Hi, we want to add a desoldering pump to the range: the one-hand kind that you cock, hold against a molten joint and fire, so that it sucks the solder off the board. It's for repair benches and school labs, with no mains or air line, and we expect to sell 30,000 a year. One shot should clear an ordinary through-hole joint, so plan on at least 6 ml of air. The thumb that cocks it can travel about 40 mm and shouldn't need more than 30 N. Firing should take under 15 N from a finger of the same hand. It lives in a tool-roll pocket, so at most 170 mm long and 26 mm across anything that sticks out, and 55 g at most, because people hold it all day.

The mouth takes the silicone tube that benches already stock, 2 mm bore and 4 mm outside, and it will touch a 350 °C iron for a moment. The pump has to clear its own passage each time it's cocked. Users must be able to empty it and get at whatever wears without tools, and any seals should be catalogue sizes. Busy benches will fire it 100,000 times. Allow for a full thumb push of 100 N, 50 N on whatever fires it, and a 50 N knock sideways on the end the thumb pushes.

It should cost us about 9 dollars to make. We're a general small-goods factory with a press shop, injection moulding, welding, CNC mills and lathes. Die castings, wire goods, rubber, plating and other finishes come from suppliers nearby.

The designer's answer:

## What one shot asks for

The brief fixes three things that pull against each other: 6 ml of air, 40 mm of thumb travel and a 26 mm pocket. A piston thrown back by a spring gives a sharp gulp of air and stores the thumb's work until the joint is molten.

A slender 12 mm bore has 113 mm² and needs 53 mm of stroke for 6 ml, more than the thumb has. A 22 mm bore needs only 16 mm, but with 1.75 mm walls and a firing button 3.1 mm proud it measures 28.6 mm across and misses the pocket.

I take a 16.5 mm bore in a 20 mm body. Its 214 mm² over a 31.75 mm stroke sweeps 6.8 ml.

## A force the thumb can give

The main spring must fit under 30 N at full push and still pull at the end of the shot. A short spring that is slack at rest would have nothing left there. So I use a long, soft one: 1 mm stainless wire, 14 mm outside, 11 active coils, 88 mm free. Its rate is 70,000 × 1⁴ / (8 × 13³ × 11) = 0.36 N/mm. It is fitted at 61.7 mm, which gives 9.5 N at rest, 21 N latched and 22.6 N at full push.

Ring drag, estimated at 3 N, and the latch's rubbing bring the thumb to about 27 N. At the end of the stroke (9.5 − 3) / 214 still holds 0.3 bar against a blocked tip.

## A straight, light barrel

A moulded body would be cheap at this volume. But half a degree of draft changes the radius by 0.28 mm over the stroke, and the piston ring is squeezed by only 0.18 mm. A steel tube would be straight, but at these sizes it would weigh 42 g by itself. Drawn aluminium weighs 14 g.

The barrel is therefore 6061-T6 tube, turned to 19 mm between its threads, reamed, threaded M18 × 0.75 at both ends and anodised. The thread crests stand at 17.25 mm, so the piston ring, about 16.8 mm on its piston, passes them unhurt. A 1.5 mm cone then eases it into the bore.

## Holding 21 N and letting go with a finger

A pivoted lever could catch the rod, but it needs a lever, a pivot pin and a spring. A button across the rear cap needs only itself and a spring, and the rod that runs through it keeps it captive. The cost aim settles this.

The rod has a 3 mm neck with a square front shoulder. As the neck arrives, the button's spring lifts it 1 mm and the shoulder lands on a flat milled on the button. A square face can't cam the button back. After a 0.15 mm chamfer, 0.85 mm of the shoulder's height bears, on about 3.4 mm²: 21 / 3.4 = 6 MPa.

Pressed home, the button stops on the floor of its bore. Its 5.6 mm hole then clears the 5 mm rod by 0.4 mm below and 0.2 mm above, so a heavy finger doesn't brake the shot.

The rod is stainless 303. A 50 N knock at mid-knob acts 15.8 mm from the front of the neck: 790 N mm / 2.65 mm³ = 298 MPa. Aluminium 6061-T6 yields at about 275 MPa, so I accept the steel's weight. Using stock 5 mm bright bar saves turning the shank.

## Clearing the passage without blocking it

A 1.6 mm pin on the piston goes through the nozzle when the thumb pushes the plunger fully home. The plunger travels 4.25 mm past the latch until the knob meets the cap, and there the pin stands 1.7 mm out of the metal spigot.

Latched, the pin must not choke the shot. It rests in a 2.6 mm duct behind the 2.1 mm nozzle, with 3.3 mm² free round it against 3.1 mm² in the tube's bore.

The tube stretches over a 4 mm spigot. A cone down to 2.5 mm gives it a start. It is cut to 6 mm and ends 1.5 mm past the spigot, within the pin's reach. An 8 mm tip would keep its last 1.8 mm uncleared.

## Seals, landing and the air behind

The piston is turned acetal, 16.3 mm across, with a catalogue 13.5 × 1.5 ring squeezed 12%. A moulded piston would cost less, but would leave a parting line across the seal's groove.

The nose ring, 17 × 1.5, is squeezed to 1.2 mm. A sleeve on the nose stops on a shoulder inside the barrel, so the user's grip doesn't set that squeeze.

The piston lands on 7.5 mm of nitrile tube. Squeezed by 30% it swells to about 11.2 mm across. The two 2 mm vents in the cap begin at 11.4 mm and stay open up to that squeeze. How far a shot really squeezes it is to be tested. Together the vents have twice the area of the tip.

## Making 30,000

- **Nose, cap and knob** are turned from aluminium bar, tumbled and anodised. Castings would still need their threads and bores cut. Nose and cap share one thread, so one set of gauges serves. The cap's button bore and vents are milled.
- **Rod** is sawn from bar and each end turned close to the collet, with reliefs behind the threads. It is then passivated.
- **Button** is turned from stainless bar. Flat and cross hole are milled in one set-up, so they stay square to each other. A plater then gives it a dry PTFE-nickel coat.
- **Cleaning pin** is wire, cut, pointed and knurled on a header.
- **Springs** are coiled with closed ends.
- **Bought:** two O-rings, and silicone and nitrile tube cut to length.

## Order of assembly

1. Fit the greased ring and the pin to the piston, screw in the rod and slide on the buffer.
2. Put spring and button in the cap, hold the button in and pass the rod through.
3. Screw on the knob with threadlocker.
4. Slide the plunger into the greased barrel and tighten the cap by hand.
5. Add the main spring from the front, then the nose with its ring, then the tip.

## Check against the brief

- **Air per shot, 6 ml:** met, 6.8 ml.
- **One shot clears a joint:** to be tested.
- **Thumb travel 40 mm, force 30 N:** travel met, 36 mm. The force, about 27 N, is to be tested, since the drag is an estimate.
- **Firing under 15 N:** to be tested, an estimated 7 to 12 N with a greased latch. Bare steel run dry would need about 22 N, so the button is coated. With the coat's friction taken as 0.2, on the flat and on the back of the button, a dry latch needs 2 × 0.2 × 21 + 3.5 for the button's spring = 12 N. Worn through, it is back at 22 N and misses, so the coat's wear is to be tested too, and the coat made thicker if it doesn't outlast the 100,000 shots.
- **170 × 26 mm:** met, 152.1 mm released and 23.1 mm over the latched button.
- **55 g:** met as drawn, 52 g. The spring clips and detent still to come must fit in the 3 g left. With the barrel 20 mm all along it would be 57 g. Turning it to 19 mm between its threads takes off 31 mm² × 55 mm × 2.7 mg/mm³ = 4.6 g. An aluminium rod would save about 6 g more, but the knock would bend it.
- **2 × 4 tube:** met, its 2 mm bore stretches over the 4 mm spigot.
- **350 °C touch:** to be tested.
- **Clears its passage at each cocking:** missed if the thumb stops at the latch, because the pin enters the nozzle only in the travel beyond it. Pushed home, the pin clears the metal, and its point passes the mouth of the soft tip by only 0.2 mm, to be tested on cut tube. A detent must hold the fired button down until the landing knob trips it, its force to be worked out within the finger's 15 N and the thumb's 30 N.
- **Opened without tools:** both ends are hand-tight. They are smooth, so grip with greasy fingers is to be tested. Missed for a worn latch or buffer: both stay captive between the threadlocked knob and the piston. The piston must unscrew from the rod by hand: how tightly its thread may grip, and still hold through the shots, has to be worked out and tested.
- **Catalogue seals:** met, 13.5 × 1.5 and 17 × 1.5 mm.
- **100,000 shots:** to be tested. At full push the main spring's wire carries 8 × 22.6 × 13 / (π × 1³) = 750 MPa, before any allowance for the coil's curvature, so its fatigue life has to be worked out first. The piston ring comes out with the cap for renewal.
- **100 N thumb:** met at the stop, where the knob bears on about 135 mm² of the cap: 100 / 135 = 0.7 MPa. Through a frozen plug it loads the pin's seat in the acetal, to be tested.
- **50 N on the button:** met, 50 / 4.9 = 10 MPa in the walls beside its hole, against the 240 MPa or so that even annealed 303 bears.
- **50 N knock:** to be tested on the bar we buy. It must be cold-drawn, since annealed 303 yields at about 240 MPa.
- **9 dollars:** not costed. Suppliers' prices and the machine time for 30,000 a year must be added up before release. Stock bar and tube, shared thread and catalogue rings serve it, and so does the two-piece latch until the detent adds to it. Turning the barrel down and coating the button work against it.

Two more faults stay open. The long spring can bow against the bore, and the drag and wear from that are to be tested. It also still pushes with about 7 N as the nose or cap leaves its thread, or 19 N if cocked, and can throw it in a face. The spring's ends must clip into nose and piston, with a hold to be worked out.

Not yet in the model below:

- **Holding up release:** spring clips, detent, piston grip.

design.py (build123d, millimetres) builds the pieces and their assembly, and ends with product, the parts list, where each made piece names the folder of its shop programs. Its other words: bodies: what moves as one, the first standing still; joins: how the copies of a body hold; joints: a tree, each at 0 in the pose drawn; after: joints that move first; holds_by: the pair that keeps a setting, or hand, or load; lifted: off the floor for this move; stops: copies that meet at the end of a range; springs: their two ends; order: each copy with the way it comes from, and how far; show: about six seconds of the product at work; comes_out: pulls right out; yearly: how many are made in a year; spec: the ratings, loads, sizes and flows of such a product.

FILE: design.py
"""Desoldering pump: a spring-driven piston in an aluminium barrel, latched by a cross button."""
from math import radians, tan

from build123d import *


BODY_D = 20
EDGE = 0.2  # break on edges that show
POINT = 118  # twist drills

# Barrel, and the M18 x 0.75 plugs of nose and cap
BARREL_L = 76.5
SLIM_D, SLIM_L = 19, 55  # turned down between the threads, which saves 4.6 g
LINE_PITCH = 0.2  # the fine turning lines are left by the finishing feed and not drawn
BORE_D = 16.5  # the piston ring passes clear of the thread's crests
THREAD_D, THREAD_P = 18, 0.75
THREAD_ALLOWANCE = 0.04  # off the diameter of each half of a thread: a pair keeps 0.04 of play when anodised
CORE_D = THREAD_D - THREAD_P
SOCKET_L = 7.5  # thread in each end of the barrel
LEAD_L = 1.5  # cone that eases the piston ring into the bore from the rear
STOP_DEPTH = 9  # shoulder in the front, on which the nose stops and so sets its ring's squeeze
PLUG_L = 6  # over five turns of thread bear
RELIEF_D, RELIEF_L = 17, 1.5
PLUG_CHAMFER = 0.5

# Nose
SEAL_GAP = 1.2  # the nose ring is squeezed to this
RIM_L, RIM_R = 0.6, 0.8
CONE_L, CONE_D, CONE_R = 7.5, 8.4, 0.4
SPOUT_L, SPOUT_ROOT_D, SPOUT_END_D, SPOUT_R = 6.8, 6.8, 5, 0.4
SPIGOT_L, SPIGOT_D = 4.5, 4  # takes silicone tube 2 x 4
SPIGOT_LEAD_L, SPIGOT_END_D = 1.5, 2.5  # cone on which a fresh tube starts
NOSE_PLUG_L = SEAL_GAP + PLUG_L
NOSE_BACK = SEAL_GAP + STOP_DEPTH  # a plain sleeve runs on from the thread to the stop
NOSE_RELIEF_L = 2  # holds the nose ring
NOSE_L = RIM_L + CONE_L + SPOUT_L + SPIGOT_L
SEAT_D, SEAT_DEPTH = 15, 10  # seat of the main spring
FUNNEL_D, FUNNEL_DEPTH = 11.5, 13.5
THROAT_D, THROAT_DEPTH = 3.5, 23.5
DUCT_D, DUCT_DEPTH = 2.6, 27.5  # leaves the tip's whole bore area free round the latched pin
NOZZLE_D = 2.1

# Tip: silicone tube 2 x 4, drawn as it stretches over the spigot
TIP_BORE, TIP_D, TIP_L = 2, 4, 6  # short enough for the cleaning pin to reach its mouth
TIP_STRETCHED_D, TIP_WAIST_L = 5, 2
TIP_GRIP = 0.2  # drawn so much under the spigot; it really grips by its stretch from the 2 mm bore

# Rear cap
CAP_L, CAP_CHAMFER = 10.5, 0.4
CAP_RECESS_D, CAP_RECESS_DEPTH = 15.5, 3  # leaves the shank in its guide at full push
GUIDE_D = 5.1  # reamed
BUTTON_BORE_D, BUTTON_AT = 7.4, CAP_L / 2
BUTTON_FLOOR = 8.3  # under the axis
VENT_D, VENT_R = 2, 6.7  # two holes, clear of the squeezed buffer, let out the air behind the piston

# Rod: the button catches the square shoulder in front of the neck; shank and latch run greased
ROD_D = 5  # bright bar h9
ROD_OUT = 36  # from cap to knob: the whole stroke
NECK_D, NECK_L, TAPER_L = 3, 7.4, 2.3
LATCH_CHAMFER = 0.15  # leads the latch shoulder back into the rear guide
COLLAR_D, COLLAR_L = 4, 2.6
KNOB_THREAD_D, KNOB_THREAD_P, KNOB_STUD_L = 3, 0.5, 4.4  # M3
PISTON_THREAD_D, PISTON_THREAD_P, PISTON_STUD_L = 4, 0.7, 9.5  # M4
KNOB_RELIEF_D, KNOB_RELIEF_L = 2.3, 1
PISTON_RELIEF_D, PISTON_RELIEF_L = 3, 1.5
STUD_CHAMFER = 0.4

# Knob
KNOB_D, KNOB_FACE_D = 18.5, 14.3
KNOB_BEVEL_L, KNOB_RIM_L, KNOB_CHAMFER = 2.7, 3.1, 0.3
KNOB_CROWN = 1.2
KNOB_L = KNOB_BEVEL_L + KNOB_RIM_L + KNOB_CROWN
KNOB_SEAT_D, KNOB_SEAT_DEPTH = 4.5, 0.3
KNOB_TAP_DEPTH, KNOB_HOLE_DEPTH = 5.45, 6.2

# Button
BUTTON_D, BUTTON_TOP_D, BUTTON_BEVEL_L = 7.2, 5.6, 0.9  # the thin PTFE-nickel coat is not drawn
BUTTON_PROUD = 2.1
BUTTON_PRESS = 0.4  # from riding on the rod down to the floor of its bore
BUTTON_FOOT = BUTTON_FLOOR - BUTTON_PRESS
BUTTON_L = BUTTON_FOOT + BODY_D / 2 + BUTTON_PROUD
EYE_D = 5.6  # cross hole: pressed home, it clears the rod by 0.4 below and 0.2 above
EYE_AT = BUTTON_FOOT + (EYE_D - ROD_D) / 2
FLAT_L, FLAT_DEPTH = 8, 0.8  # the rod's shoulder bears on this face, and so keeps the button from turning
POCKET_D, POCKET_DEPTH = 4.2, 4.2

# Piston: runs greased in the bore; the acetal closes behind the tap and grips the rod's stud like a lock nut
PISTON_D, PISTON_L = BORE_D - 0.2, 5.5
GROOVE_W, RING_SQUEEZE = 2.2, 0.12
PILOT_D, PILOT_L = 11, 6.5  # guides the main spring
BOSS_D, BOSS_L = 5, 11
PISTON_CHAMFER, PILOT_CHAMFER, PISTON_R = 0.3, 1, 0.5
ROD_TAP_DEPTH, ROD_HOLE_DEPTH = 10.6, 11.7
PIN_HOLE_D, PIN_HOLE_DEPTH = 25.4 / 16, 8  # 1/16 inch drill; the pin is pressed in down to the floor

# Cleaning pin: stands clear of the nozzle when latched, and 1.7 out of the spigot at full push
PIN_D, PIN_L = 1.6, 37.5
PIN_KNURL_L = 6  # bites into the piston
PIN_CHAMFER = 0.5  # wider than the steps into duct and nozzle, so it leads the pin over them

# Springs: wire, outside diameter, active coils, free length
MAIN_WIRE, MAIN_D, MAIN_COILS, MAIN_FREE = 1, 14, 11, 88  # 9.5 N released, 21 N latched
SMALL_WIRE, SMALL_D, SMALL_COILS, SMALL_FREE = 0.4, 4, 4, 7.5

# O-rings: bore, cord; rings and buffer are drawn at their free size, not stretched or squeezed
NOSE_RING = (17, 1.5)
PISTON_RING = (13.5, 1.5)  # soft, so that it drags only about 3 N
GROOVE_D = BORE_D - 2 * PISTON_RING[1] * (1 - RING_SQUEEZE)

# Buffer: a length of rubber tube between the piston's back and the cap; a shot squeezes it by under 30 %
BUFFER_BORE, BUFFER_D, BUFFER_L = 4.5, 9.5, 7.5
BUFFER_GAP = BUFFER_L - 0.2  # under the spring's preload

# Places along the axis, from the barrel's front, with the plunger released
AXIS_Z = BODY_D / 2
NOSE_X = -SEAL_GAP
SEAT_X = STOP_DEPTH - SEAT_DEPTH
TIP_X = NOSE_X - NOSE_L + SPIGOT_L
BUTTON_X = BARREL_L + BUTTON_AT
RECESS_X = BARREL_L - PLUG_L + CAP_RECESS_DEPTH
ROD_X = RECESS_X - BUFFER_GAP
PISTON_X = ROD_X - PISTON_L
PIN_X = PISTON_X - PILOT_L - BOSS_L + PIN_HOLE_DEPTH - PIN_L
KNOB_X = BARREL_L + CAP_L + ROD_OUT
SHOULDER_X = KNOB_X - COLLAR_L - TAPER_L - NECK_L

SHANK_L = SHOULDER_X - ROD_X
ROD_L = KNOB_X + KNOB_SEAT_DEPTH - ROD_X  # between the seats of piston and knob
MAIN_FITTED = PISTON_X - SEAT_X
SMALL_FITTED = POCKET_DEPTH + BUTTON_PRESS
LATCH_STROKE = SHOULDER_X - BUTTON_X + BUTTON_D / 2 - FLAT_DEPTH
LATCH_DEPTH = (ROD_D - NECK_D) / 2
COLLAR_STROKE = KNOB_X - COLLAR_L - BUTTON_X - BUTTON_D / 2  # past the latch, the taper has pushed the button aside
COLLAR_DEPTH = (ROD_D - COLLAR_D) / 2

UP = (Align.CENTER, Align.CENTER, Align.MIN)
DOWN = (Align.CENTER, Align.CENTER, Align.MAX)


def point_length(d):
    return d / 2 / tan(radians(POINT / 2))


def drilled(d, depth):
    """Half section of a drilled hole that goes down from z = 0 and ends in the drill's point."""
    return [(0, 0), (d / 2, 0), (d / 2, -depth), (0, -depth - point_length(d))]


def rim(part, d, z):
    """The round edge of diameter d at height z."""
    circles = part.edges().filter_by(GeomType.CIRCLE)
    return circles.filter_by(lambda e: abs(2 * e.radius - d) < 0.01 and abs(e.arc_center.Z - z) < 0.01)


def make_barrel():
    with BuildPart() as barrel:
        Cylinder(BODY_D / 2, BARREL_L, align=UP)
        slim_z = (BARREL_L - SLIM_L) / 2
        with BuildSketch(Plane.XY.offset(slim_z)):
            Circle(BODY_D)
            Circle(SLIM_D / 2, mode=Mode.SUBTRACT)
        extrude(amount=SLIM_L, mode=Mode.SUBTRACT)
        Hole(BORE_D / 2)
        for end in (Plane.XY, Plane.XY.offset(BARREL_L).reverse()):
            with Locations(end):
                Cylinder(THREAD_D / 2, SOCKET_L, align=UP, mode=Mode.SUBTRACT)
        Cylinder(CORE_D / 2, STOP_DEPTH, align=UP, mode=Mode.SUBTRACT)
        with Locations((0, 0, BARREL_L - SOCKET_L)):
            Cone(BORE_D / 2, CORE_D / 2, LEAD_L, align=DOWN, mode=Mode.SUBTRACT)
        for z in (0, slim_z, BARREL_L - slim_z, BARREL_L):
            chamfer(rim(barrel, BODY_D, z), EDGE)
    return barrel.part


def make_nose():
    """z = 0 is the face that bears on the nose ring."""
    cone_end = -RIM_L - CONE_L
    spout_end = cone_end - SPOUT_L
    with BuildPart() as nose:
        with BuildSketch(Plane.XZ):
            Polygon((0, -NOSE_L), (SPIGOT_END_D / 2, -NOSE_L), (SPIGOT_D / 2, SPIGOT_LEAD_L - NOSE_L),
                    (SPIGOT_D / 2, spout_end), (SPOUT_END_D / 2, spout_end),
                    (SPOUT_ROOT_D / 2, cone_end), (CONE_D / 2, cone_end), (BODY_D / 2, -RIM_L), (BODY_D / 2, 0),
                    (RELIEF_D / 2, 0), (RELIEF_D / 2, NOSE_RELIEF_L), (THREAD_D / 2, NOSE_RELIEF_L),
                    (THREAD_D / 2, NOSE_PLUG_L - PLUG_CHAMFER), (RELIEF_D / 2, NOSE_PLUG_L), (RELIEF_D / 2, NOSE_BACK),
                    (0, NOSE_BACK), align=None)
        revolve(axis=Axis.Z)
        fillet(rim(nose, SPOUT_ROOT_D, cone_end), SPOUT_R)
        fillet(rim(nose, CONE_D, cone_end), CONE_R)
        fillet(rim(nose, BODY_D, -RIM_L), RIM_R)
        with Locations((0, 0, NOSE_BACK)):
            Hole(SEAT_D / 2, SEAT_DEPTH)
            Hole(NOZZLE_D / 2)
        chamfer(rim(nose, SEAT_D, NOSE_BACK), PLUG_CHAMFER)  # the spring's coils slide in over it
        with BuildSketch(Plane.XZ), Locations((0, NOSE_BACK)):
            Polygon(*drilled(FUNNEL_D, FUNNEL_DEPTH), align=None)
            Polygon(*drilled(THROAT_D, THROAT_DEPTH), align=None)
            Polygon(*drilled(DUCT_D, DUCT_DEPTH), align=None)
        revolve(axis=Axis.Z, mode=Mode.SUBTRACT)
    return nose.part


def make_cap():
    """z = 0 is the shoulder that bears on the barrel; the button's bore opens toward -x."""
    with BuildPart() as cap:
        Cylinder(BODY_D / 2, CAP_L, align=UP)
        Cylinder(RELIEF_D / 2, RELIEF_L, align=DOWN)
        with Locations((0, 0, -RELIEF_L)):
            Cylinder(THREAD_D / 2, PLUG_L - RELIEF_L, align=DOWN)
        chamfer(rim(cap, BODY_D, CAP_L), CAP_CHAMFER)
        chamfer(rim(cap, BODY_D, 0), EDGE)
        chamfer(rim(cap, THREAD_D, -PLUG_L), PLUG_CHAMFER)
        with Locations((0, 0, -PLUG_L)):
            Cylinder(CAP_RECESS_D / 2, CAP_RECESS_DEPTH, align=UP, mode=Mode.SUBTRACT)
        Hole(GUIDE_D / 2)
        with PolarLocations(VENT_R, 2, start_angle=90):
            Hole(VENT_D / 2)
        with BuildSketch(Plane.YZ.offset(BUTTON_FLOOR)), Locations((0, BUTTON_AT)):
            Circle(BUTTON_BORE_D / 2)
        extrude(amount=-BODY_D, mode=Mode.SUBTRACT)
    return cap.part


def make_rod():
    """z = 0 is the shoulder that bears on the piston."""
    neck_end = SHANK_L + NECK_L
    with BuildPart() as rod:
        with BuildSketch(Plane.XZ):
            Polygon((0, 0), (ROD_D / 2, 0), (ROD_D / 2, SHANK_L), (NECK_D / 2, SHANK_L), (NECK_D / 2, neck_end),
                    (COLLAR_D / 2, neck_end + TAPER_L), (COLLAR_D / 2, ROD_L), (0, ROD_L), align=None)
        revolve(axis=Axis.Z)
        Cylinder(PISTON_RELIEF_D / 2, PISTON_RELIEF_L, align=DOWN)
        with Locations((0, 0, -PISTON_RELIEF_L)):
            Cylinder(PISTON_THREAD_D / 2, PISTON_STUD_L - PISTON_RELIEF_L, align=DOWN)
        with Locations((0, 0, ROD_L)):
            Cylinder(KNOB_RELIEF_D / 2, KNOB_RELIEF_L, align=UP)
        with Locations((0, 0, ROD_L + KNOB_RELIEF_L)):
            Cylinder(KNOB_THREAD_D / 2, KNOB_STUD_L - KNOB_RELIEF_L, align=UP)
        chamfer(rim(rod, PISTON_THREAD_D, -PISTON_STUD_L) + rim(rod, KNOB_THREAD_D, ROD_L + KNOB_STUD_L), STUD_CHAMFER)
        chamfer(rim(rod, ROD_D, SHANK_L), LATCH_CHAMFER)
    return rod.part


def make_knob():
    """z = 0 is the face that meets the cap."""
    rim_end = KNOB_BEVEL_L + KNOB_RIM_L
    with BuildPart() as knob:
        with BuildSketch(Plane.XZ):
            with BuildLine():
                side = Polyline((0, KNOB_L), (0, 0), (KNOB_FACE_D / 2, 0), (KNOB_D / 2, KNOB_BEVEL_L),
                                (KNOB_D / 2, rim_end - KNOB_CHAMFER), (KNOB_D / 2 - KNOB_CHAMFER, rim_end))
                TangentArc(side @ 0, side @ 1, tangent=(1, 0))
            make_face()
        revolve(axis=Axis.Z)
        with Locations(Plane.XY.reverse()):
            CounterBoreHole(KNOB_THREAD_D / 2, KNOB_SEAT_D / 2, KNOB_SEAT_DEPTH, KNOB_TAP_DEPTH)
            Hole((KNOB_THREAD_D - KNOB_THREAD_P) / 2, KNOB_HOLE_DEPTH)
    return knob.part


def make_button():
    """z = 0 is the foot; the rod passes along x, and the flat faces the piston."""
    with BuildPart() as button:
        Cylinder(BUTTON_D / 2, BUTTON_L - BUTTON_BEVEL_L, align=UP)
        with Locations((0, 0, BUTTON_L)):
            Cone(BUTTON_D / 2, BUTTON_TOP_D / 2, BUTTON_BEVEL_L, align=DOWN)
        chamfer(rim(button, BUTTON_D, 0), EDGE)
        Cylinder(POCKET_D / 2, POCKET_DEPTH, align=UP, mode=Mode.SUBTRACT)
        with Locations((-BUTTON_D / 2, 0, BUTTON_FOOT)):
            Box(2 * FLAT_DEPTH, BUTTON_D, FLAT_L, mode=Mode.SUBTRACT)
        with Locations(Plane.YZ), Locations((0, EYE_AT)):
            Hole(EYE_D / 2)
    return button.part


def make_piston():
    """z = 0 is the face that the main spring bears on."""
    front = -PILOT_L - BOSS_L
    with BuildPart() as piston:
        with BuildSketch(Plane.XZ):
            Polygon((0, front), (BOSS_D / 2, front), (BOSS_D / 2, -PILOT_L), (PILOT_D / 2, -PILOT_L), (PILOT_D / 2, 0),
                    (PISTON_D / 2, 0), (PISTON_D / 2, PISTON_L), (0, PISTON_L), align=None)
            with Locations((PISTON_D / 2, PISTON_L / 2)):
                Rectangle(PISTON_D - GROOVE_D, GROOVE_W, mode=Mode.SUBTRACT)
        revolve(axis=Axis.Z)
        chamfer(rim(piston, PISTON_D, 0) + rim(piston, PISTON_D, PISTON_L) + rim(piston, BOSS_D, front), PISTON_CHAMFER)
        chamfer(rim(piston, PILOT_D, -PILOT_L), PILOT_CHAMFER)
        fillet(rim(piston, BOSS_D, -PILOT_L) + rim(piston, PILOT_D, 0), PISTON_R)
        with BuildSketch(Plane.XZ), Locations((0, PISTON_L)):
            Polygon(*drilled(PISTON_THREAD_D - PISTON_THREAD_P, ROD_HOLE_DEPTH), align=None)
        revolve(axis=Axis.Z, mode=Mode.SUBTRACT)
        with Locations((0, 0, PISTON_L)):
            Hole(PISTON_THREAD_D / 2, ROD_TAP_DEPTH)
        with Locations((0, 0, front)):
            Cylinder(PIN_HOLE_D / 2, PIN_HOLE_DEPTH, align=UP, mode=Mode.SUBTRACT)
    return piston.part


def make_cleaning_pin():
    """z = 0 is the tip."""
    with BuildPart() as pin:
        Cylinder(PIN_D / 2, PIN_L, align=UP)
        chamfer(pin.edges().filter_by(GeomType.CIRCLE), PIN_CHAMFER)
    return pin.part


def make_tip():
    """z = 0 is the end that meets the spout."""
    grip_r, grip_end = (SPIGOT_D - TIP_GRIP) / 2, SPIGOT_LEAD_L - SPIGOT_L
    waist = grip_end - TIP_WAIST_L
    with BuildPart() as tip:
        with BuildSketch(Plane.XZ):
            with BuildLine():
                wall = Polyline((TIP_STRETCHED_D / 2, grip_end), (TIP_STRETCHED_D / 2, 0), (grip_r, 0), (grip_r, grip_end),
                                (SPIGOT_END_D / 2, -SPIGOT_L), (TIP_BORE / 2, waist), (TIP_BORE / 2, -TIP_L),
                                (TIP_D / 2, -TIP_L), (TIP_D / 2, waist))
                Spline(wall @ 1, wall @ 0, tangents=((0, 1), (0, 1)))
            make_face()
        revolve(axis=Axis.Z)
    return tip.part


def make_buffer():
    with BuildPart() as buffer:
        Cylinder(BUFFER_D / 2, BUFFER_L)
        Hole(BUFFER_BORE / 2)
    return buffer.part


def coil(d, wire, length):
    with BuildPart() as spring:
        Cylinder(d / 2, length, align=UP)
        Hole(d / 2 - wire)
    return spring.part


def make_main_spring():
    return coil(MAIN_D, MAIN_WIRE, MAIN_FITTED)


def make_button_spring():
    return coil(SMALL_D, SMALL_WIRE, SMALL_FITTED)


def make_o_ring(bore, cord):
    with BuildPart() as ring:
        Torus((bore + cord) / 2, cord / 2)
    return ring.part


def on_axis(x):
    return Location((x, 0, AXIS_Z), (0, 90, 0))


def thread(male, d, pitch, z0, z1):
    return {"male": male, "d": d, "pitch": pitch, "from": [0, 0, z0], "to": [0, 0, z1]}


if __name__ == "__main__":
    assembly = Compound(children=[
        on_axis(0) * make_barrel(),  # Barrel-1
        on_axis(NOSE_X) * make_nose(),  # Nose-1
        on_axis(NOSE_X / 2) * make_o_ring(*NOSE_RING),  # Nose O-ring-1
        on_axis(TIP_X) * make_tip(),  # Silicone tip-1
        on_axis(BARREL_L) * make_cap(),  # Rear cap-1
        Location((BUTTON_X, 0, AXIS_Z - BUTTON_FOOT)) * make_button(),  # Button-1
        Location((BUTTON_X, 0, AXIS_Z - BUTTON_FLOOR)) * make_button_spring(),  # Button spring-1
        on_axis(ROD_X) * make_rod(),  # Rod-1
        on_axis(KNOB_X) * make_knob(),  # Knob-1
        on_axis(PISTON_X) * make_piston(),  # Piston-1
        on_axis(PISTON_X + PISTON_L / 2) * make_o_ring(*PISTON_RING),  # Piston O-ring-1
        on_axis(ROD_X + BUFFER_GAP / 2) * make_buffer(),  # Buffer ring-1
        on_axis(PIN_X) * make_cleaning_pin(),  # Cleaning pin-1
        on_axis(SEAT_X) * make_main_spring(),  # Main spring-1
    ])

product = {
    "name": "Desoldering pump",
    "yearly": 30000,

    "pieces": {
        "Barrel": {"folder": "barrel", "material": "aluminium 6061-T6", "finish": "#c9ccd1 anodised aluminium",
                   "threads": [thread(False, THREAD_D, THREAD_P, 0, SOCKET_L),
                               thread(False, THREAD_D, THREAD_P, BARREL_L, BARREL_L - SOCKET_L)]},
        "Nose": {"folder": "nose", "material": "aluminium 6061-T6", "finish": "#96999d anodised aluminium",
                 "threads": [thread(True, THREAD_D, THREAD_P, NOSE_PLUG_L, NOSE_RELIEF_L)]},
        "Rear cap": {"folder": "rear_cap", "material": "aluminium 6061-T6", "finish": "#96999d anodised aluminium",
                     "threads": [thread(True, THREAD_D, THREAD_P, -PLUG_L, -RELIEF_L)]},
        "Rod": {"folder": "rod", "material": "stainless steel 303", "finish": "#d6d7d9 stainless steel",
                "threads": [thread(True, PISTON_THREAD_D, PISTON_THREAD_P, -PISTON_STUD_L, -PISTON_RELIEF_L),
                            thread(True, KNOB_THREAD_D, KNOB_THREAD_P, ROD_L + KNOB_STUD_L, ROD_L + KNOB_RELIEF_L)]},
        "Knob": {"folder": "knob", "material": "aluminium 6061-T6", "finish": "#c8174b anodised aluminium",
                 "threads": [thread(False, KNOB_THREAD_D, KNOB_THREAD_P, KNOB_SEAT_DEPTH, KNOB_TAP_DEPTH)]},
        "Button": {"folder": "button", "material": "stainless steel 303", "finish": "#dcdee0 stainless steel"},
        "Piston": {"folder": "piston", "material": "acetal (POM)", "finish": "white plastic",
                   "threads": [thread(False, PISTON_THREAD_D, PISTON_THREAD_P, PISTON_L, PISTON_L - ROD_TAP_DEPTH)]},
        "Cleaning pin": {"folder": "cleaning_pin", "material": "stainless steel 304", "finish": "stainless steel"},
        "Main spring": {"folder": "main_spring", "material": "stainless steel 304", "finish": "stainless steel"},
        "Button spring": {"folder": "button_spring", "material": "stainless steel 304", "finish": "stainless steel"},
        "Silicone tip": {"bought": "silicone tube 2 x 4, cut 6 long", "material": "silicone", "finish": "clear", "grams": 0.06},
        "Nose O-ring": {"bought": "ORING %gx%g" % NOSE_RING, "material": "rubber NBR", "finish": "black rubber"},
        "Piston O-ring": {"bought": "ORING %gx%g, 50 Shore A" % PISTON_RING, "material": "rubber NBR", "finish": "black rubber"},
        "Buffer ring": {"bought": f"rubber tube {BUFFER_BORE} x {BUFFER_D}, 70 Shore A, cut {BUFFER_L} long", "material": "rubber NBR",
                        "finish": "black rubber", "grams": 0.5},
    },
    "bodies": {
        "body": ["Barrel-1"],
        "plunger": ["Rod-1", "Knob-1", "Piston-1", "Piston O-ring-1", "Buffer ring-1", "Cleaning pin-1"],
        "cap": ["Rear cap-1", "Button spring-1"],
        "button": ["Button-1"],
        "nose": ["Nose-1", "Nose O-ring-1", "Silicone tip-1"],
    },
    "joins": [
        ["Silicone tip-1", "Nose-1", "press"],  # stretched on, and pulled off by hand when worn
        ["Cleaning pin-1", "Piston-1", "press"],  # held by its knurl
        ["Rod-1", "Knob-1", "glue"],  # threadlocker
    ],

    "joints": [
        # The cap is hand-tight on its shoulder; it comes off with the whole plunger, to clean, grease or renew the piston ring
        {"name": "cap", "type": "screw", "on": "body", "moves": "cap", "at": [BARREL_L, 0, AXIS_Z], "axis": [1, 0, 0],
         "pitch": THREAD_P, "range": [0, 360 * PLUG_L / THREAD_P], "comes_out": True, "lifted": True,
         "holds_by": ["Rear cap-1", "Barrel-1"]},
        # The button holds the plunger only when cocked. The plunger is also free to turn, which does no work
        {"name": "plunger", "type": "slide", "on": "cap", "moves": "plunger", "at": [BUTTON_X, 0, AXIS_Z],
         "axis": [-1, 0, 0], "range": [0, ROD_OUT], "holds_by": ["Button-1", "Rod-1"]},
        # Its spring lifts the button as the neck arrives; it can be pressed in at any stroke
        {"name": "button", "type": "slide", "on": "cap", "moves": "button", "at": [BUTTON_X, 0, AXIS_Z],
         "axis": [0, 0, 1], "range": [-BUTTON_PRESS, LATCH_DEPTH], "after": {"plunger": LATCH_STROKE}},
        # The nose is unscrewed by hand to empty the barrel
        {"name": "nose", "type": "screw", "on": "body", "moves": "nose", "at": [0, 0, AXIS_Z], "axis": [-1, 0, 0],
         "pitch": THREAD_P, "range": [0, 360 * PLUG_L / THREAD_P], "comes_out": True, "holds_by": ["Nose O-ring-1", "Barrel-1"]},
    ],
    "stops": [
        {"joint": "plunger", "at": 0, "between": ["Buffer ring-1", "Rear cap-1"]},
        {"joint": "plunger", "at": ROD_OUT, "between": ["Knob-1", "Rear cap-1"]},
        {"joint": "button", "at": -BUTTON_PRESS, "between": ["Button-1", "Rear cap-1"]},
        {"joint": "button", "at": LATCH_DEPTH, "between": ["Button-1", "Rod-1"]},
        {"joint": "cap", "at": 0, "between": ["Rear cap-1", "Barrel-1"]},
        {"joint": "nose", "at": 0, "between": ["Nose-1", "Barrel-1"]},
    ],
    "springs": [
        {"copy": "Main spring-1", "from": ["nose", [SEAT_X, 0, AXIS_Z]], "to": ["plunger", [PISTON_X, 0, AXIS_Z]]},
        {"copy": "Button spring-1", "from": ["cap", [BUTTON_X, 0, AXIS_Z - BUTTON_FLOOR]],
         "to": ["button", [BUTTON_X, 0, AXIS_Z - BUTTON_FLOOR + SMALL_FITTED]]},
    ],
    # Threaded pieces are screwed in, rings and tip are stretched on, and the button is held in while the rod passes
    "order": [
        {"put": ["Barrel-1"]},
        {"group": "plunger", "steps": [
            {"put": ["Piston-1"]},
            {"put": ["Piston O-ring-1"], "from": [-1, 0, 0], "travel": 23},
            {"put": ["Cleaning pin-1"], "from": [-1, 0, 0], "travel": 10},
            {"put": ["Rod-1"], "from": [1, 0, 0], "travel": 12},
            {"put": ["Buffer ring-1"], "from": [1, 0, 0], "travel": 65},
            {"group": "cap", "steps": [
                {"put": ["Rear cap-1"]},
                {"put": ["Button spring-1"], "from": [0, 0, 1], "travel": 22},
                {"put": ["Button-1"], "from": [0, 0, 1], "travel": 22}]},
            {"put": ["@cap"], "from": [1, 0, 0], "travel": 62},
            {"put": ["Knob-1"], "from": [1, 0, 0], "travel": 10}]},
        {"put": ["@plunger"], "from": [1, 0, 0], "travel": 70},
        {"put": ["Main spring-1"], "from": [-1, 0, 0], "travel": 70},
        {"group": "nose", "steps": [
            {"put": ["Nose-1"]},
            {"put": ["Nose O-ring-1"], "from": [1, 0, 0], "travel": 13}]},
        {"put": ["@nose"], "from": [-1, 0, 0], "travel": 15},
        {"put": ["Silicone tip-1"], "from": [-1, 0, 0], "travel": 8},
    ],
    "show": [
        {"move": {"plunger": LATCH_STROKE}, "seconds": 1.8},
        {"move": {"button": LATCH_DEPTH}, "seconds": 0.2},
        {"move": {"plunger": COLLAR_STROKE, "button": COLLAR_DEPTH}, "seconds": 0.4},
        {"move": {"plunger": ROD_OUT}, "seconds": 0.4},
        {"move": {"plunger": COLLAR_STROKE}, "seconds": 0.3},
        {"move": {"plunger": LATCH_STROKE, "button": LATCH_DEPTH}, "seconds": 0.8},
        {"move": {"button": -BUTTON_PRESS}, "seconds": 1.2},
        {"move": {"plunger": 0}, "seconds": 0.2},
        {"move": {"button": 0}, "seconds": 0.7},
    ],
    "spec": {
        "size": [152, BODY_D, BODY_D + BUTTON_PROUD],
        "grams": 52,
        # A thumb's and a finger's full force, and a knock across the knob
        "loads": [{"joint": "plunger", "newtons": 100}, {"joint": "button", "newtons": 50},
                  {"on": "Knob-1", "newtons": 50, "way": [0, 1, 0], "at": [KNOB_X + KNOB_L / 2, -KNOB_D / 2, AXIS_Z]}],
        # Tip to chamber: the ring gap round the latched pin, then the whole bore; and the vent behind the piston.
        # The 0.5 bar in the chamber is a vacuum
        "flows": [*({"of": "air", "bar": 0.5, "in": [TIP_X - TIP_L + 0.5, 0, AXIS_Z], "out": [PLUG_L, SEAT_D / 4, AXIS_Z],
                     "open": {"plunger": stroke}, "bore": bore}
                    for stroke, bore in ((LATCH_STROKE, (DUCT_D - PIN_D) / 2), (0, TIP_BORE))),
                  {"of": "air", "bar": 0.5, "in": [RECESS_X - 1, VENT_R, AXIS_Z], "out": [BARREL_L + CAP_L - 0.5, VENT_R, AXIS_Z],
                   "open": {"plunger": 0}, "bore": VENT_D}],
    },
}
